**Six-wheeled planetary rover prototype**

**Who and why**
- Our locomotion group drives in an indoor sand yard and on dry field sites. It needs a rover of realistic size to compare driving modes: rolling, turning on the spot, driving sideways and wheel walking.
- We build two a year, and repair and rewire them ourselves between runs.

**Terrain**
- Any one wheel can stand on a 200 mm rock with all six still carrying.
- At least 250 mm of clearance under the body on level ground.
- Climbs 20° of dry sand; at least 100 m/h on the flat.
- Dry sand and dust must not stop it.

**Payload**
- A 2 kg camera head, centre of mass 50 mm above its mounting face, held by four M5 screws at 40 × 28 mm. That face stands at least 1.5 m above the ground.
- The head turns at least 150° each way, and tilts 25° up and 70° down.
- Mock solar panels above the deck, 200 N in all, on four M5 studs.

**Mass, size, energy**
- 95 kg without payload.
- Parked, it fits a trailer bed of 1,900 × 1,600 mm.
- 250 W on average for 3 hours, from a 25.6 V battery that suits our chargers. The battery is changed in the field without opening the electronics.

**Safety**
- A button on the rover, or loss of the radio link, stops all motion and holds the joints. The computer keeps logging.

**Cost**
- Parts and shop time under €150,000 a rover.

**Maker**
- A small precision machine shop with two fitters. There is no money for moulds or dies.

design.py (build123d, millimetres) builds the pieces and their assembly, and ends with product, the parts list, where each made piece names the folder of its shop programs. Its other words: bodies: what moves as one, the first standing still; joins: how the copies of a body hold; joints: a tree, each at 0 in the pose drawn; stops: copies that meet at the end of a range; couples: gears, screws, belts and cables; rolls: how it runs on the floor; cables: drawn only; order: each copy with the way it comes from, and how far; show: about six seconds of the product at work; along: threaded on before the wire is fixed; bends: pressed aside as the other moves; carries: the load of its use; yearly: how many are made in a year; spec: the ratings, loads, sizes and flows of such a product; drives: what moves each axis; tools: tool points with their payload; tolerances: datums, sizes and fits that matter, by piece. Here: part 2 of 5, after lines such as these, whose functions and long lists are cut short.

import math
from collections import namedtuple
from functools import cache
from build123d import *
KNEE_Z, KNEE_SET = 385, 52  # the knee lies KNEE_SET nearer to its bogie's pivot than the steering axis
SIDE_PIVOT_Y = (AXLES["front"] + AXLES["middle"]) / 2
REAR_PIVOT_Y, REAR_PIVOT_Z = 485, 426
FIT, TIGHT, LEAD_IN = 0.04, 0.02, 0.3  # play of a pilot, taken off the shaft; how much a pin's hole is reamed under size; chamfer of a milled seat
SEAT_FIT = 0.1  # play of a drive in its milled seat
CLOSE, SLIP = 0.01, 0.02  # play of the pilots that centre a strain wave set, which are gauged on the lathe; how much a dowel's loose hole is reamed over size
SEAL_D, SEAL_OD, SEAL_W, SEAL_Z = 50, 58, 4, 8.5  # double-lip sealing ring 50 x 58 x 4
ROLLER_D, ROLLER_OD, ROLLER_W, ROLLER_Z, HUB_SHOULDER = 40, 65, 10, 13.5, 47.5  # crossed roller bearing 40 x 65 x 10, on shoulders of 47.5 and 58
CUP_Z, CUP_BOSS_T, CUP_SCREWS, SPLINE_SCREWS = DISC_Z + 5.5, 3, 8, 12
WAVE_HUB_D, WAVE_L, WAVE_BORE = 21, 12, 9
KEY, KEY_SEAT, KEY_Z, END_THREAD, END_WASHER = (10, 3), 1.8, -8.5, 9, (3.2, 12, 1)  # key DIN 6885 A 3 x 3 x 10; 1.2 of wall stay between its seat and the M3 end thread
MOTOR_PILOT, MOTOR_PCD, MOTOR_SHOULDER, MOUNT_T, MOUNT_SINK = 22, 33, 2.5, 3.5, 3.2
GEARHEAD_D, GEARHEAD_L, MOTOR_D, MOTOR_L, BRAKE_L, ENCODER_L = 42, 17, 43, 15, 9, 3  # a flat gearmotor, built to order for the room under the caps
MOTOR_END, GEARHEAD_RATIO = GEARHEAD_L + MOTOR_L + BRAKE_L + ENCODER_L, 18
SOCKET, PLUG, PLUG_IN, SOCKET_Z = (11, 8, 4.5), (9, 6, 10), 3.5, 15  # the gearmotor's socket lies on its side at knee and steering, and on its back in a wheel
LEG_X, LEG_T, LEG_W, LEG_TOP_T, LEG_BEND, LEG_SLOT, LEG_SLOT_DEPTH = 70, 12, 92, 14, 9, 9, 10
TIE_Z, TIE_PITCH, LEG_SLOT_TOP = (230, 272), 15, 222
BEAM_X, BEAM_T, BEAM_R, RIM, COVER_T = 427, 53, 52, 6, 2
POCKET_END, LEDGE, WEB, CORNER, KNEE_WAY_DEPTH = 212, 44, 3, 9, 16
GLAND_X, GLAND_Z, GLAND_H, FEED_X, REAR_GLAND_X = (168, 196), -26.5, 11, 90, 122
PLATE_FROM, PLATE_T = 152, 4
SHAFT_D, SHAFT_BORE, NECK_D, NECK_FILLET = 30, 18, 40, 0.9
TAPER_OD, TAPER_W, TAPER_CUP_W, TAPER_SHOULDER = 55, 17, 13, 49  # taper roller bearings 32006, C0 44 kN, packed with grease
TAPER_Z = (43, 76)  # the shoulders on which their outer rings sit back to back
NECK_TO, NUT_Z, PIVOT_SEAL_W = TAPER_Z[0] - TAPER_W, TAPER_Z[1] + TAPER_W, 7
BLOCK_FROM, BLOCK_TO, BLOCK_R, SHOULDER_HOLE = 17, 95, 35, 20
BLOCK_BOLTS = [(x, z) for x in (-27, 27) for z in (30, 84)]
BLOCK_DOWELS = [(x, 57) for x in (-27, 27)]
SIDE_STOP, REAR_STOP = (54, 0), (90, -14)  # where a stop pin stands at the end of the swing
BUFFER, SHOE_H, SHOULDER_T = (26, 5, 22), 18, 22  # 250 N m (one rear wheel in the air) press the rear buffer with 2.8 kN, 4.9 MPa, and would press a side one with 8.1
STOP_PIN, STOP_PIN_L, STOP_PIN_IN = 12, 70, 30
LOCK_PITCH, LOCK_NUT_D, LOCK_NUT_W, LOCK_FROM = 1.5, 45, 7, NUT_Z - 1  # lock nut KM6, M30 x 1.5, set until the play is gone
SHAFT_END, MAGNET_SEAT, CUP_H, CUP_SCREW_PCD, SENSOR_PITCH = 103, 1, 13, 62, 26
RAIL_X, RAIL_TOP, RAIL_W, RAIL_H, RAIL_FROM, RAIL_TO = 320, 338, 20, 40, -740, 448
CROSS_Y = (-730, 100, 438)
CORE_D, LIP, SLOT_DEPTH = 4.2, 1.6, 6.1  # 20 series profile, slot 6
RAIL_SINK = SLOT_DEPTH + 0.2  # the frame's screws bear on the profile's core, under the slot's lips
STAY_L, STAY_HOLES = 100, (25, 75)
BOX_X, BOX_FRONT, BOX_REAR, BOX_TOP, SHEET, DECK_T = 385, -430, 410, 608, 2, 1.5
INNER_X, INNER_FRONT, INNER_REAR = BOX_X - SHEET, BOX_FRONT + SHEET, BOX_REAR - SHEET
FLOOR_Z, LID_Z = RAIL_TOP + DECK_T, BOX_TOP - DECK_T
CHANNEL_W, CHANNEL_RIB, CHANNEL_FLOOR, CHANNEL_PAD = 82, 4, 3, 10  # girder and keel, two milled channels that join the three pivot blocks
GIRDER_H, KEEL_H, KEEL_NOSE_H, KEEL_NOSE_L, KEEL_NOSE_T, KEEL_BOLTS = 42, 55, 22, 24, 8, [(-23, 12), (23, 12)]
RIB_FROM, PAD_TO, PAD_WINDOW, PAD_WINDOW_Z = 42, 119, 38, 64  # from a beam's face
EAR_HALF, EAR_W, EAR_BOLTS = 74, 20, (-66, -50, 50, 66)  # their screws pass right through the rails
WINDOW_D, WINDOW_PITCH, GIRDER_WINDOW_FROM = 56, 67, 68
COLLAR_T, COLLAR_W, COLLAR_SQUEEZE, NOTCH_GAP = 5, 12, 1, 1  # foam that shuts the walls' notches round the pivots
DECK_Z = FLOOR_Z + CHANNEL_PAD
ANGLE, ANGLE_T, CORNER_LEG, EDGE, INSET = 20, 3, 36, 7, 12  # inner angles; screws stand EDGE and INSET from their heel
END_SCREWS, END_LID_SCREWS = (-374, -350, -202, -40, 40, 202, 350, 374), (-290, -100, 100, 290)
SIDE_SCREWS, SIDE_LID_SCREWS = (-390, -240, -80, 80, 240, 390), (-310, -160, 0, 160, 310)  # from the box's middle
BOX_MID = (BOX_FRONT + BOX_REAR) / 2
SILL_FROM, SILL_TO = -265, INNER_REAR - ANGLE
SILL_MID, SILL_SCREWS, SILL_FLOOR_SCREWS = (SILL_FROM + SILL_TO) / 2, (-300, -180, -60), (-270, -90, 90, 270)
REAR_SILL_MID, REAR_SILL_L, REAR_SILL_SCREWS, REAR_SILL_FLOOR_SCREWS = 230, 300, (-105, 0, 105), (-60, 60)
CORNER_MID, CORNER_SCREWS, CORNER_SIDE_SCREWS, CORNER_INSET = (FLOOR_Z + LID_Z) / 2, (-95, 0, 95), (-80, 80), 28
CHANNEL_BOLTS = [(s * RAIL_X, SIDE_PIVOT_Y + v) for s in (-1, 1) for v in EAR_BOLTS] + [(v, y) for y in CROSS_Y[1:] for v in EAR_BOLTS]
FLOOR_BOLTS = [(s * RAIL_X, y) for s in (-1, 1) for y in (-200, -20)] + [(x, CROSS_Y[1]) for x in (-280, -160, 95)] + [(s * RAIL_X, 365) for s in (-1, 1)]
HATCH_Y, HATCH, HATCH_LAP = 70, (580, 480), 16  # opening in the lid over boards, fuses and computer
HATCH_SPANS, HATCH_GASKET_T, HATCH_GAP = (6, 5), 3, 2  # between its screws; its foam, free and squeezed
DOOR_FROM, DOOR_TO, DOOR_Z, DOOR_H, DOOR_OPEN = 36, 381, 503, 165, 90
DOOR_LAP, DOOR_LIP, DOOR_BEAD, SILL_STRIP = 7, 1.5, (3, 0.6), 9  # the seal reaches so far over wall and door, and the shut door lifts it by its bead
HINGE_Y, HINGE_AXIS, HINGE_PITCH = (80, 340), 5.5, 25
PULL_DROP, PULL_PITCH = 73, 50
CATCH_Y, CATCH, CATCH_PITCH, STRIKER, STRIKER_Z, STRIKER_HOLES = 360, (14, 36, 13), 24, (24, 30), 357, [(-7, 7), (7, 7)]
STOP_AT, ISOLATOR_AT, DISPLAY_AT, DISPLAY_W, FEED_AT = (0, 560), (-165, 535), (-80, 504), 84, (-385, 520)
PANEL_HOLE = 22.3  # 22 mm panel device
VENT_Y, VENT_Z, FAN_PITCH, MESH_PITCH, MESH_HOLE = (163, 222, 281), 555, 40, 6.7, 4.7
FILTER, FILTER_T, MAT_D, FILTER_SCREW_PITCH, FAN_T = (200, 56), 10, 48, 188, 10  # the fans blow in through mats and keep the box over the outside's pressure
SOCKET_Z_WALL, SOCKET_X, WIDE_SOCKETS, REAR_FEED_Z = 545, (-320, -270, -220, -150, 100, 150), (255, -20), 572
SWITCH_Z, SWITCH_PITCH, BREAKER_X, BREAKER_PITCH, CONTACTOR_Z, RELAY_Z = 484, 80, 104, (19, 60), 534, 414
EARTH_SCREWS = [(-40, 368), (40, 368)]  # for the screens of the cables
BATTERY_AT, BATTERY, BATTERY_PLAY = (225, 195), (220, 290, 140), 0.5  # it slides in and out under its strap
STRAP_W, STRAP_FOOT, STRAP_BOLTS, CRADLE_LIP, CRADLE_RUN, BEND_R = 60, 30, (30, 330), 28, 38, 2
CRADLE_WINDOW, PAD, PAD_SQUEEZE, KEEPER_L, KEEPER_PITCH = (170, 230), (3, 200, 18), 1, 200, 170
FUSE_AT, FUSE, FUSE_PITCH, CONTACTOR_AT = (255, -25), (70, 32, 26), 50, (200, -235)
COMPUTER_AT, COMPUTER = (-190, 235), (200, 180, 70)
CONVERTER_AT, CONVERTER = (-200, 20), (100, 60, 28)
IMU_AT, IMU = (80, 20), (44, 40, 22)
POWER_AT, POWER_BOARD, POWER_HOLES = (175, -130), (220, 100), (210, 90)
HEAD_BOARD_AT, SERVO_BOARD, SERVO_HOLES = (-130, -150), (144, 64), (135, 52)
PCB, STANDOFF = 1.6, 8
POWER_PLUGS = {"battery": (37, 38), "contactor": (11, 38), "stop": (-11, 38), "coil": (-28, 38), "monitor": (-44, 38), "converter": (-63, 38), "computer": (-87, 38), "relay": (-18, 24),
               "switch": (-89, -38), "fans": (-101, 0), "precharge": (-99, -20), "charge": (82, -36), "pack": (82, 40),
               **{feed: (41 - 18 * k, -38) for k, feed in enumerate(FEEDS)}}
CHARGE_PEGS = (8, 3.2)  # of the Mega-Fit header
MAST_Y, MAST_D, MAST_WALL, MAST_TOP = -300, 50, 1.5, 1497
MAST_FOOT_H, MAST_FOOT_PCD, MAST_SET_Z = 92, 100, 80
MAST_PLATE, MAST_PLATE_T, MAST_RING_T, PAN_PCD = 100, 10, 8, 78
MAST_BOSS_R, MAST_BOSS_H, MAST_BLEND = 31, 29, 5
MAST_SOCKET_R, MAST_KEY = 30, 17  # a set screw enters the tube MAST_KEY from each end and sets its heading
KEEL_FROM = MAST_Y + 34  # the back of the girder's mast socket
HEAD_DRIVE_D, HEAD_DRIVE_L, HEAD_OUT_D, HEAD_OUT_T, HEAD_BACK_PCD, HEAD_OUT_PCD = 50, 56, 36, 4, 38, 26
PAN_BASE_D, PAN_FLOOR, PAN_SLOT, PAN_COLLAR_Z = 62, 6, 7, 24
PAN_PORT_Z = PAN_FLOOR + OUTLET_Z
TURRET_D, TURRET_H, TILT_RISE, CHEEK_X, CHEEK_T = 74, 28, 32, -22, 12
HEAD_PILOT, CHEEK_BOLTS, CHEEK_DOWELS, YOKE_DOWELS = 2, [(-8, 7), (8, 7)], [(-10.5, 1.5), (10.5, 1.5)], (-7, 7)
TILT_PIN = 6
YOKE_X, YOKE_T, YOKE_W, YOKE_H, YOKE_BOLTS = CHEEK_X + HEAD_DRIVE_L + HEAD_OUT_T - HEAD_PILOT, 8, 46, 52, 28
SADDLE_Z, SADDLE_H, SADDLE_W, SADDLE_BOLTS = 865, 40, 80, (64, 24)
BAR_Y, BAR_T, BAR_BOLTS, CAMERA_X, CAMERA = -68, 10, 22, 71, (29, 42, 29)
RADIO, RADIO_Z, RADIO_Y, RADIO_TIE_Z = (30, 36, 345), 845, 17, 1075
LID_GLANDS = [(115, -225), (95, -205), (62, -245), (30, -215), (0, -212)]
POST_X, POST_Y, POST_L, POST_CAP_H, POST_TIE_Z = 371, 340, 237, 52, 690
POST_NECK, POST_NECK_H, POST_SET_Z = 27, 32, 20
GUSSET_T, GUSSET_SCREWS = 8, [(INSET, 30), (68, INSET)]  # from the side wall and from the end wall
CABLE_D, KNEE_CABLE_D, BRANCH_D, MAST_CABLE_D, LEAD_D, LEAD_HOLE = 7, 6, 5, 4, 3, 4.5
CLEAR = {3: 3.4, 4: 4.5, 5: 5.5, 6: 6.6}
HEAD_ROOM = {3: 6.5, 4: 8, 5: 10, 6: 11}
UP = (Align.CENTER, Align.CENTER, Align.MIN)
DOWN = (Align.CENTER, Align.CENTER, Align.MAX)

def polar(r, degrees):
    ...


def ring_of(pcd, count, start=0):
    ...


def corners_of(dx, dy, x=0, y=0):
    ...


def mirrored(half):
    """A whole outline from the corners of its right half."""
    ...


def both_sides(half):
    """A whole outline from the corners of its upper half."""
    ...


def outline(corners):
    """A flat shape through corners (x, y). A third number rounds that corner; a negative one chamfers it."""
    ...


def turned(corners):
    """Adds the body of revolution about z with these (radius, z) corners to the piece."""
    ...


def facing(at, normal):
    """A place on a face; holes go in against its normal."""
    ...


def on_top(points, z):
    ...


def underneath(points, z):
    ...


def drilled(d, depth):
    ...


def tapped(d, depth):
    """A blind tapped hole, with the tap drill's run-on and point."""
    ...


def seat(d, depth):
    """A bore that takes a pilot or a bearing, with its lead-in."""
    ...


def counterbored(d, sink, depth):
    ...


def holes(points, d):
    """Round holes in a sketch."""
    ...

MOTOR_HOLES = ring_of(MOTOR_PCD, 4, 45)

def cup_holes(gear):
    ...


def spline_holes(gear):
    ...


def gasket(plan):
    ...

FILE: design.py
def pivot_block(height, stop):
    """Its two shoulders carry the buffers on which the beam's shoes come down."""
    end, top = stop[0] + BUFFER[0] / 2 + 1, stop[1] - SHOE_H / 2 - BUFFER[1]
    with BuildPart() as block:
        with BuildSketch(Plane.XY.offset(BLOCK_FROM)):
            Circle(BLOCK_R)
            Rectangle(2 * BLOCK_R, height, align=(Align.CENTER, Align.MAX))
        extrude(amount=BLOCK_TO - BLOCK_FROM)
        shoulders = mirrored([(BLOCK_R, -height), (end, top - 10, 3), (end, top), (BLOCK_R, top, 5.5), (BLOCK_R, 0)])
        extrude(Plane.XY.offset(BLOCK_FROM) * outline(shoulders), amount=SHOULDER_T)
        with underneath([(0, 0)], BLOCK_FROM):
            seat(TAPER_OD - TIGHT, TAPER_Z[0] - BLOCK_FROM)
        with on_top([(0, 0)], BLOCK_TO):
            seat(TAPER_OD - TIGHT, BLOCK_TO - TAPER_Z[1])
            drilled(TAPER_SHOULDER, BLOCK_TO)
        with on_top(ring_of(CUP_SCREW_PCD, 4, 45), BLOCK_TO):
            tapped(3, 7)
        with Locations(*[facing((x, -height, z), (0, -1, 0)) for x, z in BLOCK_BOLTS]):
            tapped(6, 12)
        with Locations(*[facing((x, -height, z), (0, -1, 0)) for x, z in BLOCK_DOWELS]):
            drilled(6 - TIGHT, 9.5)
    return block.part


def make_side_pivot_block():
    return pivot_block(KNEE_Z - DECK_Z, SIDE_STOP)


def make_rear_pivot_block():
    height = REAR_PIVOT_Z - DECK_Z
    with BuildPart() as block:
        add(pivot_block(height, REAR_STOP))
        extrude(Plane.XY.offset(BLOCK_TO) * outline(mirrored([(20, RIM - height, CORNER), (20, 17 - height), (31, -32, CORNER)])), amount=NECK_TO - BLOCK_TO, mode=Mode.SUBTRACT)
        with underneath([(s * 52, -48) for s in (-1, 1)], BLOCK_FROM):
            drilled(SHOULDER_HOLE, SHOULDER_T)
    return block.part


def make_sensor_cup():
    inside, spigot, rim = LOCK_NUT_D / 2 + 1, (TAPER_OD - SEAT_FIT) / 2, BLOCK_R - 0.5
    with BuildPart() as cup:  # its spigot centres it in the bearing's seat
        turned([(inside, 0), (spigot - 2, -2), (spigot, -2, -0.3), (spigot, 0), (rim, 0, -0.3), (rim, 4, -0.5), (inside + 2, 4), (inside + 2, CUP_H, -0.8), (8, CUP_H), (8, CUP_H - 4), (inside, CUP_H - 4)])
        with on_top(ring_of(CUP_SCREW_PCD, 4, 45), 4):
            drilled(CLEAR[3], 4)
        with on_top(ring_of(SENSOR_PITCH, 2), CUP_H):
            drilled(3, 4)
    return cup.part


# ---------------------------------------------------------------- frame


def profile(cells):
    """Slotted profile, 20 wide and one or two cells high."""
    groove = mirrored([(3.1, 1), (3.1, -LIP), (5.3, -LIP), (5.3, -3.7), (2.9, -SLOT_DEPTH)])
    cores = [RAIL_W * (k - (cells - 1) / 2) for k in range(cells)]
    with BuildSketch() as section:
        RectangleRounded(RAIL_W, RAIL_W * cells, 1.5)
        with Locations(*[Pos(0, s * cells * RAIL_W / 2) * Rot(0, 0, 90 - 90 * s) for s in (-1, 1)], *[Pos(s * RAIL_W / 2, y) * Rot(0, 0, -90 * s) for s in (-1, 1) for y in cores]):
            add(outline(groove), mode=Mode.SUBTRACT)
        holes([(0, y) for y in cores], CORE_D)
        if cells > 1:
            add(outline(mirrored([(2.6, -6), (5.6, -3), (8, -3), (8, 3), (5.6, 3), (2.6, 6)])), mode=Mode.SUBTRACT)
    return section.sketch


def make_long_rail():
    with BuildPart() as rail:
        extrude(profile(2), amount=RAIL_TO - RAIL_FROM)
        with Locations(*[facing((RAIL_W / 2, s * RAIL_W / 2, y - RAIL_FROM), (1, 0, 0)) for y in CROSS_Y for s in (-1, 1)]):
            counterbored(5, RAIL_SINK, RAIL_W)
        with Locations(*[facing((0, s * RAIL_H / 2, SIDE_PIVOT_Y + v - RAIL_FROM), (0, s, 0)) for v in EAR_BOLTS for s in (-1, 1)]):  # from both edges, so that it serves left and right
            counterbored(5, RAIL_SINK, RAIL_H)
    return rail.part


CROSS_L = 2 * RAIL_X - RAIL_W


def make_front_rail():
    cores = [(0, -RAIL_W / 2), (0, RAIL_W / 2)]
    with BuildPart() as rail:
        extrude(profile(2), amount=CROSS_L)
        with on_top(cores, CROSS_L):
            drilled(5, 18)
        with underneath(cores, 0):
            drilled(5, 18)
    return rail.part


def make_cross_rail():
    with BuildPart() as rail:
        add(make_front_rail())
        with Locations(*[facing((0, -RAIL_H / 2, CROSS_L / 2 + v), (0, -1, 0)) for v in EAR_BOLTS]):
            counterbored(5, RAIL_SINK, RAIL_H)
    return rail.part


def make_box_stay():
    with BuildPart() as stay:
        extrude(profile(1), amount=STAY_L)
        with Locations(*[facing((0, RAIL_W / 2, z), (0, 1, 0)) for z in STAY_HOLES]):
            drilled(CLEAR[5], RAIL_W)
    return stay.part


def make_post():
    with BuildPart() as post:
        extrude(profile(1), amount=POST_L)
        with on_top([(0, 0)], POST_L):
            drilled(5, 17)
        with underneath([(0, 0)], 0):
            drilled(5, 17)
    return post.part


def post_cap_blank():
    with BuildPart() as cap:
        turned([(2.5, 0), (17, 0), (17, POST_NECK_H), (19, POST_NECK_H + 2), (19, POST_CAP_H, -2), (2.75, POST_CAP_H), (2.75, 16), (2.5, 16)])
    return cap.part


def make_post_cap():
    """A round head on a square neck; a set screw locks it on its stud."""
    with BuildPart() as cap:
        add(post_cap_blank())
        with BuildSketch():
            Circle(POST_NECK)
            RectangleRounded(POST_NECK, POST_NECK, 6, mode=Mode.SUBTRACT)
        extrude(amount=POST_NECK_H, mode=Mode.SUBTRACT)
        with Locations(facing((POST_NECK / 2, 0, POST_SET_Z), (1, 0, 0))):
            drilled(4, POST_NECK / 2)
    return cap.part


SIDE_BLOCK_BOLTS = [(s * (BEAM_X - z), SIDE_PIVOT_Y + x) for s in (-1, 1) for x, z in BLOCK_BOLTS]
REAR_BLOCK_BOLTS = [(x, REAR_PIVOT_Y - z) for x, z in BLOCK_BOLTS]
GIRDER_WINDOWS = [GIRDER_WINDOW_FROM + k * WINDOW_PITCH for k in range(4)]
KEEL_Y = CROSS_Y[1]  # the keel is measured from this rail
KEEL_NOSE, KEEL_FACE, KEEL_WINDOWS = KEEL_FROM - KEEL_Y, REAR_PIVOT_Y - KEEL_Y, [(k + 0.5) * WINDOW_PITCH for k in range(-5, 4)]
KEEL_SLOPE = [(KEEL_NOSE + KEEL_NOSE_L, KEEL_NOSE_H), (KEEL_FACE - PAD_TO, KEEL_H)]
GIRDER_SCREWS, KEEL_SCREWS = ([x + WINDOW_PITCH / 2 for x in windows] for windows in (GIRDER_WINDOWS[::2], KEEL_WINDOWS[1::2]))  # the floor hangs on these
CHANNEL_FLOOR_SCREWS = mirrored([(x, SIDE_PIVOT_Y) for x in GIRDER_SCREWS]) + [(0, KEEL_Y + x) for x in KEEL_SCREWS]


def channel(start, wall, face, height, rails, windows, floor_screws):
    """Along x, from an end wall of this thickness to the pivot block that stands before a beam's face. The block sits on a pad between the two ribs."""
    side, inside, snug = CHANNEL_W / 2, CHANNEL_W / 2 - CHANNEL_RIB, BLOCK_R + SEAT_FIT
    ears = [corner for x in rails for corner in ((x - EAR_W / 2, side, CORNER), (x - EAR_W / 2, EAR_HALF, 4), (x + EAR_W / 2, EAR_HALF, 4), (x + EAR_W / 2, side, CORNER))]
    with BuildPart() as beam:
        extrude(outline(both_sides([(start, side), *ears, (face - BLOCK_FROM, side, 3)])), amount=CHANNEL_PAD)
        with BuildSketch():
            add(outline(both_sides([(start, side), (face - RIB_FROM, side)])))
            add(outline(both_sides([(start + wall, inside, CORNER), (face - PAD_TO, inside), (face - BLOCK_TO, snug), (face, snug)])), mode=Mode.SUBTRACT)
        extrude(amount=height)
        extrude(Plane.XY.offset(CHANNEL_FLOOR) * outline(both_sides([(start + wall, inside, CORNER), (face - PAD_TO, inside, CORNER)])), amount=height, mode=Mode.SUBTRACT)
        for points, d in (([(x, 0) for x in windows], WINDOW_D), ([(face - PAD_WINDOW_Z, 0)], PAD_WINDOW), ([(x, v) for x in rails for v in EAR_BOLTS], 5), ([(x, 0) for x in floor_screws], 3),
                          ([(face - z, v) for v, z in BLOCK_BOLTS], CLEAR[6]), ([(face - z, v) for v, z in BLOCK_DOWELS], 6 + SLIP)):
            with on_top(points, CHANNEL_PAD):
                drilled(d, CHANNEL_PAD)
    return beam.part


def make_pivot_girder():
    """From one side pivot to the other; crabbing at the wheels' rating tilts one by 0.6 degrees, with 115 MPa. Its middle wall is the mast's socket, and takes the keel."""
    side, inside, mast, back, half = CHANNEL_W / 2, CHANNEL_W / 2 - CHANNEL_RIB, MAST_Y - SIDE_PIVOT_Y, KEEL_FROM - SIDE_PIVOT_Y, MAST_SOCKET_R
    with BuildPart() as girder:
        add(channel(0, half, BEAM_X, GIRDER_H, [RAIL_X], GIRDER_WINDOWS, GIRDER_SCREWS))
        mirror(about=Plane.YZ)
        extrude(outline(mirrored([(2 * half, inside), (2 * half, side), (half, side, CORNER), (half, back)])), amount=GIRDER_H)
        extrude(Plane.XY.offset(CHANNEL_FLOOR) * outline(mirrored([(half - CHANNEL_RIB, -inside, CORNER), (half - CHANNEL_RIB, mast - half, CORNER)])), amount=GIRDER_H, mode=Mode.SUBTRACT)
        with on_top([(0, mast)], GIRDER_H):
            seat(MAST_D + 0.2, GIRDER_H - CHANNEL_PAD)
            drilled(MAST_D - 6, GIRDER_H)
        with Locations(facing((0, back, CHANNEL_PAD + MAST_KEY), (0, 1, 0))):
            drilled(6, 12)
        with Locations(*[facing((x, back, z), (0, 1, 0)) for x, z in KEEL_BOLTS]):
            tapped(6, 13.5)
    return girder.part


def make_pivot_keel():
    """x points aft. It takes the moment of the trailing wheels forward to the girder (at their peak 394 N m, 0.5 degrees, 70 MPa); its ears take a stop's torque into the rails."""
    with BuildPart() as keel:
        add(channel(KEEL_NOSE, KEEL_NOSE_T, KEEL_FACE, KEEL_H, [y - KEEL_Y for y in CROSS_Y[1:]], KEEL_WINDOWS, KEEL_SCREWS))
        extrude(Plane.XZ * outline([(KEEL_NOSE, KEEL_H), (KEEL_NOSE, KEEL_NOSE_H), *KEEL_SLOPE]), amount=CHANNEL_W, both=True, mode=Mode.SUBTRACT)
        with Locations(*[facing((KEEL_NOSE, y, z), (-1, 0, 0)) for y, z in KEEL_BOLTS]):
            drilled(CLEAR[6], KEEL_NOSE_T)
    return keel.part


# ---------------------------------------------------------------- box


def feet_of(size, at=(0, 0)):
    """Screw holes in the two flanges of a boxed unit."""
    return corners_of(size[0] + 14, size[1] - 20, *at)


STRAP_AT = corners_of(*STRAP_BOLTS, *BATTERY_AT)
KEEPER_AT = [(BATTERY_AT[0] + BATTERY[0] / 2 + INSET, BATTERY_AT[1] + s * KEEPER_PITCH / 2) for s in (-1, 1)]
CATCH_AT = (INNER_X - SHEET - CATCH[0] / 2, CATCH_Y)
FLOOR_UNIT_SCREWS = (corners_of(*BREAKER_PITCH[::-1], *CONTACTOR_AT) + [(FUSE_AT[0] + s * FUSE_PITCH / 2, FUSE_AT[1]) for s in (-1, 1)]
                     + [(CATCH_AT[0], CATCH_Y + s * CATCH_PITCH / 2) for s in (-1, 1)])
SHORT_SILL_MID, SHORT_SILL_L = (SILL_FROM + DOOR_FROM - DOOR_LAP) / 2, DOOR_FROM - DOOR_LAP - SILL_FROM
HATCH_SCREWS = [((a / HATCH_SPANS[0] - 0.5) * (HATCH[0] + HATCH_LAP), HATCH_Y + (b / HATCH_SPANS[1] - 0.5) * (HATCH[1] + HATCH_LAP))
                for a in range(HATCH_SPANS[0] + 1) for b in range(HATCH_SPANS[1] + 1) if a in (0, HATCH_SPANS[0]) or b in (0, HATCH_SPANS[1])]
UNIT_FEET = feet_of(COMPUTER, COMPUTER_AT) + feet_of(CONVERTER, CONVERTER_AT) + feet_of(IMU, IMU_AT)
POWER_POSTS = corners_of(*POWER_HOLES) + [(0, 0)]
STANDOFFS = [(POWER_AT[0] + x, POWER_AT[1] + y) for x, y in POWER_POSTS] + corners_of(*SERVO_HOLES, *HEAD_BOARD_AT)
FLOOR_SCREWS = ([(x, INNER_FRONT + INSET) for x in END_LID_SCREWS] + [(s * (INNER_X - INSET), SILL_MID + y) for s in (-1, 1) for y in SILL_FLOOR_SCREWS if s < 0 or y < 0]
                + [(s * REAR_SILL_MID + x, INNER_REAR - INSET) for s in (-1, 1) for x in REAR_SILL_FLOOR_SCREWS])
LID_SCREWS = ([(x, y) for x in END_LID_SCREWS for y in (INNER_FRONT + INSET, INNER_REAR - INSET)] + [(s * (INNER_X - INSET), BOX_MID + y) for s in (-1, 1) for y in SIDE_LID_SCREWS])
POSTS = corners_of(2 * POST_X, 2 * POST_Y, 0, BOX_MID)
GUSSET_BOLTS = [p for u, v in GUSSET_SCREWS for p in corners_of(2 * (INNER_X - u), 2 * (INNER_REAR - BOX_MID - v), 0, BOX_MID)]
MAST_FOOT_BOLTS = [(x, MAST_Y + y) for x, y in ring_of(MAST_FOOT_PCD, 6)]
CORNER_ROWS = [(s * (INNER_X - CORNER_INSET), CORNER_MID + z) for s in (-1, 1) for z in CORNER_SCREWS]
FRONT_WALL_SCREWS = [(x, z) for x in END_SCREWS for z in (FLOOR_Z + EDGE, LID_Z - EDGE)] + CORNER_ROWS
REAR_WALL_SCREWS = [(x, LID_Z - EDGE) for x in END_SCREWS] + [(s * REAR_SILL_MID + x, FLOOR_Z + EDGE) for s in (-1, 1) for x in REAR_SILL_SCREWS] + CORNER_ROWS
SIDE_WALL_SCREWS = ([(BOX_MID + y, LID_Z - EDGE) for y in SIDE_SCREWS] + [(SILL_MID + y, FLOOR_Z + EDGE) for y in SILL_SCREWS]
                    + [(y, CORNER_MID + z) for y in (INNER_FRONT + INSET, INNER_REAR - INSET) for z in CORNER_SIDE_SCREWS])
SWITCH_SCREWS = [(s * SWITCH_PITCH / 2, SWITCH_Z) for s in (-1, 1)]
BREAKER_SCREWS = [p for z in (CONTACTOR_Z, RELAY_Z) for p in corners_of(*BREAKER_PITCH, BREAKER_X, z)]
FAN_SCREWS = [p for y in VENT_Y for p in corners_of(FAN_PITCH, FAN_PITCH, y, VENT_Z)]
VENTS, FILTER_SCREWS = [(y, VENT_Z) for y in VENT_Y], [(VENT_Y[1] + s * FILTER_SCREW_PITCH / 2, VENT_Z) for s in (-1, 1)]
DISPLAY_SCREWS = corners_of(DISPLAY_W - 8, DISPLAY_W - 8, *DISPLAY_AT)
WIDE_SOCKET_SCREWS = [(x + s * 43, SOCKET_Z_WALL) for x in WIDE_SOCKETS for s in (-1, 1)]


def angle_section(leg):
    return outline([(0, 0), (ANGLE, 0), (ANGLE, ANGLE_T), (ANGLE_T, ANGLE_T), (ANGLE_T, leg), (0, leg)])


def angle(length, wall_screws, deck_screws, passing=(), leg=ANGLE, wall_at=EDGE):
    """Along z from its middle, heel on the axis. A wall is screwed to the leg along y, a floor, lid or second wall to the leg along x."""
    with BuildPart() as bar:
        extrude(angle_section(leg), amount=length / 2, both=True)
        with Locations(*[facing((0, wall_at, z), (-1, 0, 0)) for z in wall_screws]):
            drilled(3, ANGLE_T)
        with Locations(*[facing((INSET, 0, z), (0, -1, 0)) for z in deck_screws]):
            drilled(3, ANGLE_T)
        for d, z in passing:  # screws that go on into a post or a gusset
            with Locations(*[facing((INSET, 0, s * z), (0, -1, 0)) for s in (-1, 1)]):
                drilled(CLEAR[d], ANGLE_T)
    return bar.part


def both_ways(places):
    return sorted({*places, *[-p for p in places]})


def make_end_angle():
    return angle(2 * INNER_X, END_SCREWS, END_LID_SCREWS, [(3, INNER_X - GUSSET_SCREWS[1][0])])


def make_side_angle():
    return angle(INNER_REAR - INNER_FRONT - 2 * ANGLE, SIDE_SCREWS, SIDE_LID_SCREWS, [(5, POST_Y), (3, INNER_REAR - BOX_MID - GUSSET_SCREWS[0][1])])


def make_side_sill():
    return angle(SILL_TO - SILL_FROM, both_ways(SILL_SCREWS), SILL_FLOOR_SCREWS)


def make_short_sill():
    """It ends at the doorway, so that the battery slides straight out."""
    return angle(SHORT_SILL_L, *([SILL_MID + y - SHORT_SILL_MID for y in screws if y < 0] for screws in (SILL_SCREWS, SILL_FLOOR_SCREWS)))


def make_battery_keeper():
    with BuildPart() as keeper:
        extrude(angle_section(ANGLE), amount=KEEPER_L / 2, both=True)
        with Locations(*[facing((INSET, 0, s * KEEPER_PITCH / 2), (0, -1, 0)) for s in (-1, 1)]):
            drilled(CLEAR[4], ANGLE_T)
    return keeper.part


def make_rear_sill():
    return angle(REAR_SILL_L, REAR_SILL_SCREWS, REAR_SILL_FLOOR_SCREWS)


def make_corner_angle():
    return angle(LID_Z - FLOOR_Z - 2 * ANGLE - 1, CORNER_SCREWS, CORNER_SIDE_SCREWS, leg=CORNER_LEG, wall_at=CORNER_INSET)


def make_post_gusset():
    """Under the lid's corner, from the side wall along x and the end wall along y: it takes a push on the post into both angles."""
    post, gap = INNER_REAR - BOX_MID - POST_Y, ANGLE_T + 2
    with BuildPart() as gusset:
        with BuildSketch():
            add(outline([(gap, gap, -17), (76, gap, 3), (76, 20, 3), (22, post + 10, 3), (gap, post + 10, 3)]))
            holes([(INNER_X - POST_X, post)], CLEAR[5])
            holes(GUSSET_SCREWS, 3)
        extrude(amount=GUSSET_T)
    return gusset.part

def make_floor():
    side, rail = CHANNEL_W / 2, RAIL_TO - RAIL_W
    with BuildPart() as floor:  # a tongue runs on under the keel to the last rail
        with BuildSketch():
            add(outline(mirrored([(INNER_X, INNER_FRONT), (INNER_X, INNER_REAR), (side, INNER_REAR), (side, rail), (EAR_HALF, rail), (EAR_HALF, RAIL_TO)])))
            holes(FLOOR_BOLTS + CHANNEL_BOLTS, CLEAR[5])
            holes([p for p in SIDE_BLOCK_BOLTS if abs(p[0]) < INNER_X] + [p for p in REAR_BLOCK_BOLTS if p[1] < RAIL_TO], 12)
            holes(FLOOR_SCREWS + FLOOR_UNIT_SCREWS + CHANNEL_FLOOR_SCREWS, CLEAR[3])
            holes(STRAP_AT + KEEPER_AT + UNIT_FEET, 5.4)  # self-clinching nuts M4
            holes(STANDOFFS, 4.2)  # self-clinching standoffs M3
        extrude(amount=DECK_T)
    return floor.part


def make_lid():
    with BuildPart() as lid:
        with BuildSketch():
            with Locations((0, BOX_MID)):
                Rectangle(2 * INNER_X - 0.6, INNER_REAR - INNER_FRONT - 0.6)
            holes(LID_SCREWS + GUSSET_BOLTS, CLEAR[3])
            holes(POSTS, CLEAR[5])
            holes(MAST_FOOT_BOLTS, CLEAR[6])
            holes([(0, MAST_Y)], MAST_D + 4)
            holes(LID_GLANDS, 12.3)
            holes(HATCH_SCREWS, 5.4)  # self-clinching nuts M4
            with Locations((0, HATCH_Y)):
                RectangleRounded(*HATCH, 20, mode=Mode.SUBTRACT)
        extrude(amount=DECK_T)
    return lid.part


def hatch_plan():
    with BuildSketch() as plan:
        with Locations((0, HATCH_Y)):
            RectangleRounded(HATCH[0] + 2 * HATCH_LAP, HATCH[1] + 2 * HATCH_LAP, HATCH_LAP / 2)
        holes(HATCH_SCREWS, CLEAR[4])
    return plan.sketch


def make_hatch():
    with BuildPart() as hatch:
        extrude(hatch_plan(), amount=DECK_T)
    return hatch.part


def make_hatch_gasket():
    with BuildPart() as foam:  # drawn at its free thickness
        with BuildSketch():
            add(hatch_plan())
            with Locations((0, HATCH_Y)):
                RectangleRounded(*HATCH, 20, mode=Mode.SUBTRACT)
        extrude(amount=HATCH_GASKET_T)
    return foam.part


def pivot_notch(x, axis, rib, gap):
    """What passes a wall at x, with this gap round it: a channel with ribs so high, and its pivot block."""
    with BuildSketch() as notch:
        with Locations((x, axis)):
            Circle(BLOCK_R + gap)
        with Locations((x, RAIL_TOP)):
            Rectangle(2 * (BLOCK_R + gap), axis - RAIL_TOP, align=(Align.CENTER, Align.MIN))
            Rectangle(CHANNEL_W + 2 * gap, DECK_T + rib + gap, align=(Align.CENTER, Align.MIN))
    return notch.sketch


def pivot_collar(axis, rib):
    half = CHANNEL_W / 2 + COLLAR_W
    with BuildPart() as collar:  # drawn at its free size
        with BuildSketch():
            add(outline(mirrored([(half, FLOOR_Z), (half, axis + BLOCK_R + COLLAR_W, BLOCK_R)])))
            add(pivot_notch(0, axis, rib, -COLLAR_SQUEEZE), mode=Mode.SUBTRACT)
        extrude(amount=COLLAR_T)
    return collar.part


def make_side_collar():
    return pivot_collar(KNEE_Z, GIRDER_H)


def make_rear_collar():
    return pivot_collar(REAR_PIVOT_Z, KEEL_H)


def make_front_wall():
    with BuildPart() as wall:
        with BuildSketch():
            add(outline(mirrored([(BOX_X, RAIL_TOP), (BOX_X, BOX_TOP)])))
            holes(FRONT_WALL_SCREWS + SWITCH_SCREWS + BREAKER_SCREWS + EARTH_SCREWS, CLEAR[3])
        extrude(amount=SHEET)
    return wall.part


def make_rear_wall():
    with BuildPart() as wall:
        with BuildSketch():
            add(outline(mirrored([(BOX_X, RAIL_TOP), (BOX_X, BOX_TOP)])))
            add(pivot_notch(0, REAR_PIVOT_Z, KEEL_H, NOTCH_GAP), mode=Mode.SUBTRACT)
            holes(REAR_WALL_SCREWS, CLEAR[3])
            holes([(x, SOCKET_Z_WALL) for x in SOCKET_X], PANEL_HOLE)
            holes([(s * FEED_X, REAR_FEED_Z) for s in (-1, 1)], 12.3)
            holes(WIDE_SOCKET_SCREWS, CLEAR[3])
            with Locations(*[(x, SOCKET_Z_WALL) for x in WIDE_SOCKETS]):
                RectangleRounded(75, 21, 2, mode=Mode.SUBTRACT)
        extrude(amount=SHEET)
    return wall.part


RIGHT_WALL_SCREWS = SIDE_WALL_SCREWS + [(SILL_MID - y, FLOOR_Z + EDGE) for y in SILL_SCREWS]


def side_wall(screws):
    """x is the rover's y, y its z."""
    mesh = [(0, 0)] + [p for k in (1, 2, 3) for p in ring_of(2 * k * MESH_PITCH, 6 * k)]
    with BuildSketch() as wall:
        add(outline([(INNER_FRONT, RAIL_TOP), (INNER_REAR, RAIL_TOP), (INNER_REAR, BOX_TOP), (INNER_FRONT, BOX_TOP)]))
        add(pivot_notch(SIDE_PIVOT_Y, KNEE_Z, GIRDER_H, NOTCH_GAP), mode=Mode.SUBTRACT)
        holes(screws, CLEAR[3])
        holes([(y + a, VENT_Z + b) for y in VENT_Y for a, b in mesh], MESH_HOLE)
        holes(FAN_SCREWS, CLEAR[4])
        holes([FEED_AT], 12.3)
    return wall.sketch


def make_right_wall():
    with BuildPart() as wall:  # its vents let the air out
        extrude(side_wall(RIGHT_WALL_SCREWS), amount=SHEET)
    return wall.part


def make_left_wall():
    with BuildPart() as wall:
        with BuildSketch():
            add(side_wall(SIDE_WALL_SCREWS))
            add(outline([(DOOR_FROM, RAIL_TOP), (DOOR_TO, RAIL_TOP), (DOOR_TO, DOOR_Z, 2), (DOOR_FROM, DOOR_Z, 2)]), mode=Mode.SUBTRACT)
            with Locations(DISPLAY_AT):
                RectangleRounded(DISPLAY_W - 17, DISPLAY_W - 17, 2, mode=Mode.SUBTRACT)
            holes([STOP_AT, ISOLATOR_AT], PANEL_HOLE)
            holes([(y + s * HINGE_PITCH / 2, DOOR_Z + HINGE_PITCH / 2) for y in HINGE_Y for s in (-1, 1)], CLEAR[4])
            holes(DISPLAY_SCREWS, CLEAR[3])
        extrude(amount=SHEET)
    return wall.part


def make_filter_frame():
    """Inside a side wall, with a mat behind each vent."""
    with BuildPart() as holder:
        with BuildSketch():
            with Locations(VENTS[1]):
                RectangleRounded(*FILTER, 14)
            holes(VENTS, MAT_D)
            holes(FAN_SCREWS + FILTER_SCREWS, 4)
        extrude(amount=FILTER_T)
    return holder.part


def make_filter_mat():
    with BuildPart() as mat:  # open-cell, 60 pores an inch, cut larger than its window
        Cylinder(MAT_D / 2 + 0.5, FILTER_T, align=UP)
    return mat.part


def make_filter_grille():
    """It keeps the mats in their frame and carries the fans; two thumb screws free it."""
    with BuildPart() as grille:
        with BuildSketch():
            with Locations(VENTS[1]):
                RectangleRounded(*FILTER, 14)
            holes(VENTS, MAT_D - 2)
            with Locations(*VENTS):
                Rectangle(MAT_D, 2.5)
                Rectangle(2.5, MAT_D)
            holes(FAN_SCREWS, 3)
            holes(FILTER_SCREWS, CLEAR[4])
        extrude(amount=SHEET)
    return grille.part


PULL_AT = ((DOOR_FROM + DOOR_TO) / 2, DOOR_Z - PULL_DROP)
PULL_SCREWS = [(PULL_AT[0] + s * PULL_PITCH / 2, PULL_AT[1]) for s in (-1, 1)]
STRIKER_SCREWS = [(CATCH_Y + y, STRIKER_Z + z) for y, z in STRIKER_HOLES]


def make_battery_door():
    with BuildPart() as door:
        with BuildSketch():
            add(outline([(DOOR_FROM + 2, DOOR_Z - DOOR_H, 3), (DOOR_TO - 2, DOOR_Z - DOOR_H, 3), (DOOR_TO - 2, DOOR_Z - 2, 2), (DOOR_FROM + 2, DOOR_Z - 2, 2)]))
            holes([(y + s * HINGE_PITCH / 2, DOOR_Z - HINGE_PITCH / 2) for y in HINGE_Y for s in (-1, 1)], CLEAR[4])
            holes(PULL_SCREWS + STRIKER_SCREWS, CLEAR[3])
            with Locations(PULL_AT):
                RectangleRounded(41, 19, 2, mode=Mode.SUBTRACT)
        extrude(amount=SHEET)
    return door.part


def make_sill_gasket():
    """On the floor's edge in the doorway, lower than the battery's cradle; it is notched for the catch."""
    near, far, catch = DOOR_FROM + DOOR_LAP, DOOR_TO - DOOR_LAP, CATCH_Y - CATCH[1] / 2
    back, edge = INNER_X - SILL_STRIP, INNER_X + DOOR_BEAD[1]
    return gasket(outline([(back, near), (edge, near), (edge, far), (INNER_X - SHEET, far), (INNER_X - SHEET, catch), (back, catch)]))


def cradle_plan(back):
    """From this far behind the battery's middle to the doorway, with an ear under each foot of the strap."""
    front, side, ear = BATTERY[0] / 2 + CRADLE_RUN, BATTERY[1] / 2, BATTERY[1] / 2 + STRAP_FOOT + SHEET
    half = [(front, side, 5), (STRAP_W / 2, side, 3), (STRAP_W / 2, ear), (-STRAP_W / 2, ear), (-STRAP_W / 2, side, 3), (-back, side)]
    with BuildSketch() as plan:
        add(outline(both_sides(half)))
        holes([(x - BATTERY_AT[0], y - BATTERY_AT[1]) for x, y in STRAP_AT + KEEPER_AT], CLEAR[4])
        RectangleRounded(*CRADLE_WINDOW, 10, mode=Mode.SUBTRACT)
    return plan.sketch


def make_battery_cradle():
    lip, front = BATTERY[0] / 2 + PAD[0] - PAD_SQUEEZE, BATTERY[0] / 2 + CRADLE_RUN
    with BuildPart() as cradle:
        with BuildSketch(Plane.XZ):
            add(outline([(front, 0), (front, SHEET), (-lip, SHEET, BEND_R), (-lip, CRADLE_LIP), (-lip - SHEET, CRADLE_LIP), (-lip - SHEET, 0, BEND_R + SHEET)]))
        extrude(amount=BATTERY[1], both=True)
        extrude(cradle_plan(lip + SHEET), amount=CRADLE_LIP, mode=Mode.INTERSECT)
    return cradle.part


STRAP_HALF, STRAP_H = BATTERY[1] / 2 + BATTERY_PLAY, BATTERY[2] + BATTERY_PLAY


def make_battery_strap():
    half, end, inner, outer = STRAP_HALF, BATTERY[1] / 2 + STRAP_FOOT + SHEET, BEND_R, BEND_R + SHEET
    with BuildPart() as strap:
        with BuildSketch(Plane.YZ):
            add(outline(mirrored([(half, STRAP_H, inner), (half, 0, outer), (end, 0), (end, SHEET), (half + SHEET, SHEET, inner), (half + SHEET, STRAP_H + SHEET, outer)])))
        extrude(amount=STRAP_W / 2, both=True)
        with on_top(corners_of(*STRAP_BOLTS), SHEET):
            drilled(CLEAR[4], SHEET)
    return strap.part


def circuit_board(size, screws):
    with BuildPart() as board:
        with BuildSketch():
            Rectangle(*size)
            holes(screws, 3.2)
        extrude(amount=PCB)
    return board.part


def make_servo_board():
    return circuit_board(SERVO_BOARD, corners_of(*SERVO_HOLES))


def make_power_board():
    x, y = POWER_PLUGS["charge"]
    with BuildPart() as board:
        add(circuit_board(POWER_BOARD, POWER_POSTS))
        with on_top([(x + s * CHARGE_PEGS[0], y - CHARGE_PEGS[1]) for s in (-1, 1)], PCB):
            drilled(3, PCB)
    return board.part


# ---------------------------------------------------------------- mast and head


def make_mast_foot():
    bore = MAST_D / 2 + 0.1
    with BuildPart() as foot:
        turned([(38, 0), (58, 0, -0.3), (58, 6, -0.8), (44, 6), (44, 34, 20), (33, 62, 40), (31, MAST_FOOT_H, -1.5), (bore, MAST_FOOT_H, -1), (bore, 56), (38, 28)])
        with on_top(ring_of(MAST_FOOT_PCD, 6), 6):
            drilled(CLEAR[6], 6)
        with Locations(*[facing((*polar(33, a), MAST_SET_Z), (*polar(1, a), 0)) for a in (30, 150, 270)]):  # set screws
            drilled(6, 10)
    return foot.part


def make_mast_ring():
    with BuildPart() as ring:  # under the lid
        with BuildSketch():
            Circle(62)
            holes([(0, 0)], 76)
            holes(ring_of(MAST_FOOT_PCD, 6), 6)
        extrude(amount=MAST_RING_T)
    return ring.part


MAST_L = MAST_TOP - DECK_Z


def make_mast_tube():
    with BuildPart() as tube:
        with BuildSketch():
            Circle(MAST_D / 2)
            holes([(0, 0)], MAST_D - 2 * MAST_WALL)
        extrude(amount=MAST_L)
        with Locations(*[facing((0, MAST_D / 2, z), (0, 1, 0)) for z in (MAST_KEY, MAST_L - MAST_KEY)]):
            drilled(6.1, 5)
    return tube.part


def make_mast_plate():
    with BuildPart() as plate:
        with BuildSketch():
            RectangleRounded(MAST_PLATE, MAST_PLATE, 4)
            holes(corners_of(82, 82), CLEAR[5])
        extrude(amount=MAST_PLATE_T)
        turned([(0, 1), (MAST_BOSS_R + 2 * MAST_BLEND, 1), (MAST_BOSS_R + 2 * MAST_BLEND, 0), (MAST_BOSS_R, 0, MAST_BLEND), (MAST_BOSS_R, -MAST_BOSS_H), (0, -MAST_BOSS_H)])
        with on_top(ring_of(PAN_PCD, 4, 45), MAST_PLATE_T):
            drilled(4, MAST_PLATE_T)
        with underneath([(0, 0)], -MAST_BOSS_H):
            seat(MAST_D + 0.2, MAST_BOSS_H)
        with Locations(facing((0, MAST_BOSS_R, -MAST_KEY), (0, 1, 0))):
            drilled(6, 8)
    return plate.part


def make_pan_base():
    top = PAN_FLOOR + HEAD_DRIVE_L
    with BuildPart() as base:
        turned([(0, 0), (45, 0, -0.3), (45, 4, -0.5), (PAN_BASE_D / 2, 4), (PAN_BASE_D / 2, top, -0.6), (HEAD_DRIVE_D / 2 + 0.1, top, -0.6), (HEAD_DRIVE_D / 2 + 0.1, PAN_FLOOR), (0, PAN_FLOOR)])
        with on_top(ring_of(PAN_PCD, 4, 45), 4):
            drilled(CLEAR[4], 4)
        with underneath(ring_of(HEAD_BACK_PCD, 4, 45), 0):
            counterbored(3, 3.5, PAN_FLOOR)
        with BuildSketch(Plane.XZ):  # open to the rim, so that the actuator goes in with its lead
            with Locations((0, top)):
                SlotCenterToCenter(2 * (top - PAN_PORT_Z), PAN_SLOT, rotation=90)
        extrude(amount=-PAN_BASE_D, mode=Mode.SUBTRACT)
    return base.part


def make_pan_collar():
    with BuildPart() as collar:
        turned([(PAN_BASE_D / 2 + 0.1, 0), (39, 0, -0.5), (39, 32, -1), (PAN_BASE_D / 2 + 0.1, 32)])
        with Locations((0, 0, 14)):
            with PolarLocations(38, 24):
                Box(7, 4, 18, align=UP, mode=Mode.SUBTRACT)
    return collar.part


def on_turret(points):
    """Places in the cheek's foot, as the turret has them."""
    return [(CHEEK_X - z, y) for y, z in points]


def make_pan_turret():
    with BuildPart() as turret:  # its recess is a pilot for the pan actuator's flange
        turned([(0, 0), (HEAD_OUT_D / 2, 0), (HEAD_OUT_D / 2, -HEAD_PILOT, -0.3), (TURRET_D / 2, -HEAD_PILOT, -1), (TURRET_D / 2, TURRET_H, -0.6), (0, TURRET_H)])
        with on_top(ring_of(HEAD_OUT_PCD, 4, 45), TURRET_H):
            counterbored(3, TURRET_H - 6, TURRET_H)
        with underneath(on_turret(CHEEK_BOLTS), -HEAD_PILOT):
            counterbored(4, TURRET_H + HEAD_PILOT - 8, TURRET_H + HEAD_PILOT)
        with on_top(on_turret(CHEEK_DOWELS), TURRET_H):
            drilled(3 - TIGHT, 6)
    return turret.part


def make_tilt_cheek():
    with BuildPart() as cheek:
        with BuildSketch(Plane.XY.offset(-HEAD_PILOT)):
            Circle(27)
            add(outline(mirrored([(14, -TILT_RISE), polar(27, -32)])))
            holes([(0, 0)], TILT_PIN - TIGHT)
            holes(ring_of(HEAD_BACK_PCD, 4, 45), CLEAR[3])
        extrude(amount=CHEEK_T + HEAD_PILOT)
        with underneath([(0, 0)], -HEAD_PILOT):  # pilot for the tilt actuator, in line with the pin
            seat(HEAD_DRIVE_D, HEAD_PILOT)
        with on_top(ring_of(HEAD_BACK_PCD, 4, 45), CHEEK_T):
            drilled(HEAD_ROOM[3], CHEEK_T / 2)
        with Locations(*[facing((x, -TILT_RISE, z), (0, -1, 0)) for x, z in CHEEK_BOLTS]):
            tapped(4, 9.5)
        with Locations(*[facing((x, -TILT_RISE, z), (0, -1, 0)) for x, z in CHEEK_DOWELS]):
            drilled(3 + SLIP, 6)
    return cheek.part


def yoke_arm(points, d):
    with BuildPart() as arm:
        with BuildSketch():
            Circle(YOKE_W / 2)
            Rectangle(YOKE_W, YOKE_H, align=(Align.CENTER, Align.MIN))
            holes(points, d)
        extrude(amount=YOKE_T)
        with Locations(*[facing((s * YOKE_BOLTS / 2, YOKE_H, YOKE_T / 2), (0, 1, 0)) for s in (-1, 1)]):
            tapped(4, 9.5)
    return arm.part


def make_driven_yoke_arm():
    with BuildPart() as arm:
        add(yoke_arm(ring_of(HEAD_OUT_PCD, 4, 45), CLEAR[3]))
        with underneath([(0, 0)], 0):  # pilot for the tilt actuator's flange
            seat(HEAD_OUT_D, HEAD_PILOT)
        with Locations(*[facing((x, YOKE_H, YOKE_T / 2), (0, 1, 0)) for x in YOKE_DOWELS]):
            drilled(3 - TIGHT, 6)
    return arm.part


def make_idle_yoke_arm():
    return yoke_arm([(0, 0)], 10)


def make_head_plate():
    with BuildPart() as plate:
        with BuildSketch():
            RectangleRounded(2 * (YOKE_X + YOKE_T) + 10, YOKE_W + 4, 3)
            holes(corners_of(2 * YOKE_X + YOKE_T, YOKE_BOLTS), CLEAR[4])
            holes([(YOKE_X + YOKE_T / 2, y) for y in YOKE_DOWELS], 3 + SLIP)
            holes(corners_of(40, YOKE_BOLTS), 5)  # M5 for the camera head
        extrude(amount=YOKE_T)
    return plate.part


SADDLE_HOLES = corners_of(*SADDLE_BOLTS, 0, SADDLE_H / 2)


def make_camera_saddle():
    with BuildPart() as half:
        with BuildSketch():
            add(outline(mirrored([(SADDLE_W / 2, -1), (SADDLE_W / 2, -34, 8), (20, -34, CORNER), (20, BAR_Y - 17, 4)])))
            holes([(0, 0)], MAST_D)
        extrude(amount=SADDLE_H)
        with Locations(*[facing((x, -1, z), (0, 1, 0)) for x, z in SADDLE_HOLES]):
            tapped(5, 11)
        with on_top([(s * BAR_BOLTS / 2, BAR_Y) for s in (-1, 1)], SADDLE_H):
            tapped(5, 12)
    return half.part


RADIO_BOLTS = (RADIO_Y - 7, RADIO_Y + 7)


def make_saddle_cap():
    with BuildPart() as half:
        with BuildSketch():
            add(outline(mirrored([(SADDLE_W / 2, 1), (SADDLE_W / 2, 32, 2)])))
            holes([(0, 0)], MAST_D)
        extrude(amount=SADDLE_H)
        with Locations(*[facing((x, 32, z), (0, 1, 0)) for x, z in SADDLE_HOLES]):
            drilled(CLEAR[5], 31)
        with Locations(*[facing((SADDLE_W / 2, y, SADDLE_H / 2), (1, 0, 0)) for y in RADIO_BOLTS]):
            tapped(3, 6)
    return half.part


CAMERA_SCREWS = [(s * CAMERA_X, y) for s in (-1, 1) for y in (-8, 8)]


def make_camera_bar():
    with BuildPart() as bar:
        with BuildSketch():
            RectangleRounded(2 * CAMERA_X + 34, 34, 3)
            holes([(s * BAR_BOLTS / 2, 0) for s in (-1, 1)], CLEAR[5])
            holes(CAMERA_SCREWS, CLEAR[3])
        extrude(amount=BAR_T)
    return bar.part


# ---------------------------------------------------------------- bought: fasteners


def screw(d, length, head, across):
    """head: its corners, from the face that bears on the work to the top."""
    with BuildPart() as body:
        turned([(0, -length), (d / 2, -length), *head, (0, head[-1][1])])
        with BuildSketch(Plane.XY.offset(head[-1][1])):
            RegularPolygon(across / 2, 6, major_radius=False)
        extrude(amount=-0.45 * d, mode=Mode.SUBTRACT)
    return body.part


def make_cap_screw(d, length):  # ISO 4762
    head, across = {3: (5.5, 2.5), 4: (7, 3), 5: (8.5, 4), 6: (10, 5)}[d]
    return screw(d, length, [(d / 2, 0), (head / 2, 0), (head / 2, d)], across)


def make_button_screw(d, length):  # ISO 7380
    head, across = {3: (5.7, 2), 4: (7.6, 2.5), 5: (9.5, 3)}[d]
    return screw(d, length, [(d / 2, 0), (head / 2, 0), (head / 2, 0.15 * d), (0.65 * across, 0.55 * d)], across)


def make_countersunk_screw(d, length):  # ISO 10642
    return screw(d, length, [(d / 2, -0.62 * d), (1.12 * d, 0)], 0.625 * d)


def make_set_screw(d, length):  # ISO 4026
    return screw(d, length, [(d / 2, 0)], d / 2)


def make_thumb_screw():  # DIN 464 M4 x 10
    with BuildPart() as body:
        turned([(0, -10), (2, -10), (2, 0), (4, 0), (4, 6), (8, 6, -0.4), (8, 9.5, -0.4), (0, 9.5)])
    return body.part


def ring(bore, d, low, high):
    with BuildPart() as body:
        turned([(bore / 2, low), (d / 2, low), (d / 2, high), (bore / 2, high)])
    return body.part


def hexagon(across, bore, low, high):
    with BuildPart() as nut:
        with BuildSketch(Plane.XY.offset(low)):
            RegularPolygon(across / 2, 6, major_radius=False)
            holes([(0, 0)], bore)
        extrude(amount=high - low)
    return nut.part


def make_clinch_nut():  # M4
    with BuildPart() as nut:
        turned([(2, -0.9), (2.7, -0.9), (2.7, 0), (3.95, 0), (3.95, 2), (2, 2)])
    return nut.part


def make_hammer_nut():  # M5, for slot 6
    with BuildPart() as nut:
        extrude(Plane.YZ * outline(mirrored([(5, -3.1, -1), (5, 0), (2.9, 0), (2.9, 1.3)])), amount=2.9, both=True)
        Hole(2.5)
    return nut.part


def make_lock_nut():  # KM6, M30 x 1.5
    r = LOCK_NUT_D / 2
    with BuildPart() as nut:
        turned([(SHAFT_D / 2, 0), (19, 0), (r, 2), (r, LOCK_NUT_W, -0.5), (SHAFT_D / 2, LOCK_NUT_W)])
        with PolarLocations(r, 4):
            Box(4, 5, LOCK_NUT_W, align=UP, mode=Mode.SUBTRACT)
    return nut.part


def make_stop_pin():  # ISO 8734 12 m6 x 70
    with BuildPart() as pin:
        turned([(0, 0), (STOP_PIN / 2 - 0.7, 0), (STOP_PIN / 2, 2.5), (STOP_PIN / 2, STOP_PIN_L, -0.6), (0, STOP_PIN_L)])
    return pin.part


def gland(cable):  # M12 x 1.5
    with BuildPart() as body:
        add(hexagon(15, cable + 0.4, 0, 4))
        turned([(cable / 2 + 0.2, -6), (6, -6), (6, 4), (6.8, 4), (6.8, GLAND_H, 2), (cable / 2 + 0.2, GLAND_H)])
    return body.part


def make_lead_bush():
    shank = LEAD_HOLE / 2 + 0.15  # squeezed in its hole
    with BuildPart() as bush:
        turned([(LEAD_D / 2 + 0.1, -PLATE_T), (shank, -PLATE_T), (shank, 0), (3.5, 0), (3, 3), (LEAD_D / 2 + 0.1, 3)])
    return bush.part


def make_leg_tie():
    """Through two holes of the leg and over the cable; x from the leg's outer face."""
    half, over = TIE_PITCH / 2, CABLE_D + 0.7
    with BuildPart() as tie:
        with BuildSketch():
            add(outline([(-LEG_T - 1.2, -half - 0.6, 1.3), (over + 1.2, -half - 0.6, 7), (over + 1.2, half + 0.6, 7), (-LEG_T - 1.2, half + 0.6, 1.3)]))
            add(outline([(-LEG_T, -half + 0.6), (over, -half + 0.6, 5.8), (over, half - 0.6, 5.8), (-LEG_T, half - 0.6)]), mode=Mode.SUBTRACT)
        extrude(amount=1.8, both=True)
    return tie.part


def make_post_tie():
    with BuildPart() as tie:
        with BuildSketch():
            RectangleRounded(RAIL_W + 2.4, RAIL_W + 2.4, 1.3)
            Rectangle(RAIL_W, RAIL_W, mode=Mode.SUBTRACT)
        extrude(amount=1.8, both=True)
    return tie.part


RADIO_X = SADDLE_W / 2 + RADIO[0] / 2


def make_radio_tie():
    r, x, near, far = MAST_D / 2, SADDLE_W / 2 + RADIO[0], RADIO_Y - RADIO[1] / 2, RADIO_Y + RADIO[1] / 2
    with BuildPart() as tie:
        with BuildSketch():
            for t, mode in ((1.6, Mode.ADD), (0, Mode.SUBTRACT)):
                Circle(r + t, mode=mode)
                add(outline([polar(r + t, -70), (x + t, near - t, 4 + t), (x + t, far + t, 4 + t), (x - RADIO[0], far + t), polar(r + t, 104)]), mode=mode)
            with Locations((x + 0.8, near + 8)):  # its tail
                Rectangle(1.4, 70, align=(Align.CENTER, Align.MAX))
        extrude(amount=8)
    return tie.part




def make_shaft_seal():
    r, big = SEAL_D / 2, SEAL_OD / 2
    with BuildPart() as seal:  # drawn as fitted; it is sold 0.25 over its bore and with its lips 0.6 under the shaft
        turned([(big, 0, -0.3), (big, SEAL_W, -0.3), (big - 1.4, SEAL_W), (big - 1.4, 1.2), (r + 1.6, 1.2), (r + 1.3, 3.4), (r + 0.6, 3.4), (r, 2.6), (r + 0.7, 1.2), (r + 0.05, 0.3), (r + 0.7, 0)])
    return seal.part


ROLLER_PITCH_R, ROLLER_V = 26, 2.7


def make_roller_outer_ring():
    r, v, mid = ROLLER_PITCH_R + 0.25, ROLLER_V, ROLLER_W / 2
    with BuildPart() as outer:
        turned([(r, 0), (ROLLER_OD / 2, 0, -0.5), (ROLLER_OD / 2, ROLLER_W, -0.5), (r, ROLLER_W), (r, mid + v), (r + v, mid), (r, mid - v)])
    return outer.part


def make_roller_inner_ring():
    r, v, mid = ROLLER_PITCH_R, ROLLER_V, ROLLER_W / 2
    with BuildPart() as inner:  # the row of rollers is the ridge
        turned([(ROLLER_D / 2, 0, -0.5), (r - 0.25, 0), (r - 0.25, mid - v), (r, mid - v), (r + v, mid), (r, mid + v), (r - 0.25, mid + v), (r - 0.25, ROLLER_W), (ROLLER_D / 2, ROLLER_W, -0.5)])
    return inner.part


def circular_spline(gear, more=()):
    low, top, r = gear.spline_z, gear.spline_z + gear.spline_w, gear.teeth_d / 2 + 0.05
    with BuildPart() as spline:  # the fine teeth are smooth faces
        turned([(r, low), (gear.spline_d / 2, low, -0.7), (gear.spline_d / 2, top, -0.7), (r, top)])
        with on_top([*spline_holes(gear), *more], top):
            drilled(gear.spline_screw + 0.5, gear.spline_w)
    return spline.part


def flexspline(gear):
    r, boss, top, floor = gear.teeth_d / 2 - 0.2, gear.boss_d / 2, gear.spline_z + gear.spline_w, CUP_Z + CUP_BOSS_T
    with BuildPart() as cup:
        turned([(gear.bore / 2, floor), (boss, floor), (boss, floor - 0.3), (r - 0.9, floor - 0.3, 1.4), (r - 0.9, top), (r, top), (r, gear.spline_z),
                (r - 0.3, gear.spline_z - 0.6), (r - 0.3, floor - 0.9, 2), (boss, floor - 0.9), (boss, CUP_Z), (gear.bore / 2, CUP_Z)])
        with on_top(cup_holes(gear), floor):
            drilled(CLEAR[gear.cup_screw[0]], CUP_BOSS_T)
    return cup.part


def wave_generator(gear):
    r, top, hub = gear.teeth_d / 2 - 1.3, gear.spline_z + gear.spline_w - 0.3, gear.motor_z - MOTOR_SHOULDER
    with BuildPart() as plug:  # the groove is the gap between its bearing's races; the Oldham coupling between hub and cam is drawn in one with them
        turned([(WAVE_BORE / 2, hub - WAVE_L), (r, hub - WAVE_L), (r, top), (r - 2, top), (r - 2, top - 3.5), (r - 5, top - 3.5), (r - 5, top), (WAVE_HUB_D / 2, top), (WAVE_HUB_D / 2, hub), (WAVE_BORE / 2, hub)])
        with Locations((WAVE_BORE / 2, 0, hub)):  # keyway for a key 3 x 3
            Box(2.8, 3, WAVE_L, align=DOWN, mode=Mode.SUBTRACT)
    return plug.part


SHAFT_TIP = -MOTOR_SHOULDER - WAVE_L


def make_gearhead():
    """The gearmotor's parts are drawn from its mounting face."""
    pilot = (MOTOR_PILOT - CLOSE) / 2
    with BuildPart() as gearhead:
        turned([(6.05, -2), (pilot, -2), (pilot, 0), (GEARHEAD_D / 2, 0, -0.5), (GEARHEAD_D / 2, GEARHEAD_L), (0, GEARHEAD_L), (0, 6), (6.05, 6)])
        with underneath(MOTOR_HOLES, 0):
            drilled(3, 7)
    return gearhead.part


KEY_PLACE = Plane(origin=(WAVE_BORE / 2 - KEY_SEAT, 0, KEY_Z), z_dir=(1, 0, 0), x_dir=(0, 0, 1)).location


def make_shaft_key():
    with BuildPart() as key:
        with BuildSketch():
            SlotOverall(*KEY)
        extrude(amount=KEY[1])
    return key.part

def make_gearhead_shaft():
    tip = SHAFT_TIP + 0.04
    with BuildPart() as shaft:
        turned([(0, tip), (WAVE_BORE / 2, tip), (WAVE_BORE / 2, -MOTOR_SHOULDER), (6, -MOTOR_SHOULDER), (6, 5.95), (0, 5.95)])
        add(KEY_PLACE * make_shaft_key(), mode=Mode.SUBTRACT)
        with underneath([(0, 0)], SHAFT_TIP):
            drilled(3, END_THREAD)
    return shaft.part


def make_motor():
    with BuildPart() as motor:
        turned([(0, GEARHEAD_L), (MOTOR_D / 2, GEARHEAD_L, -0.4), (MOTOR_D / 2, GEARHEAD_L + MOTOR_L, -1), (0, GEARHEAD_L + MOTOR_L)])
        with Locations((MOTOR_D / 2 - 1.5, 0, GEARHEAD_L)):  # where its leads come out
            Box(3, *SOCKET[:2], align=UP)
    return motor.part


def make_motor_brake():
    return ring(0, 32, MOTOR_END - ENCODER_L - BRAKE_L, MOTOR_END - ENCODER_L)


def make_motor_encoder():
    return ring(0, 26, MOTOR_END - ENCODER_L, MOTOR_END)
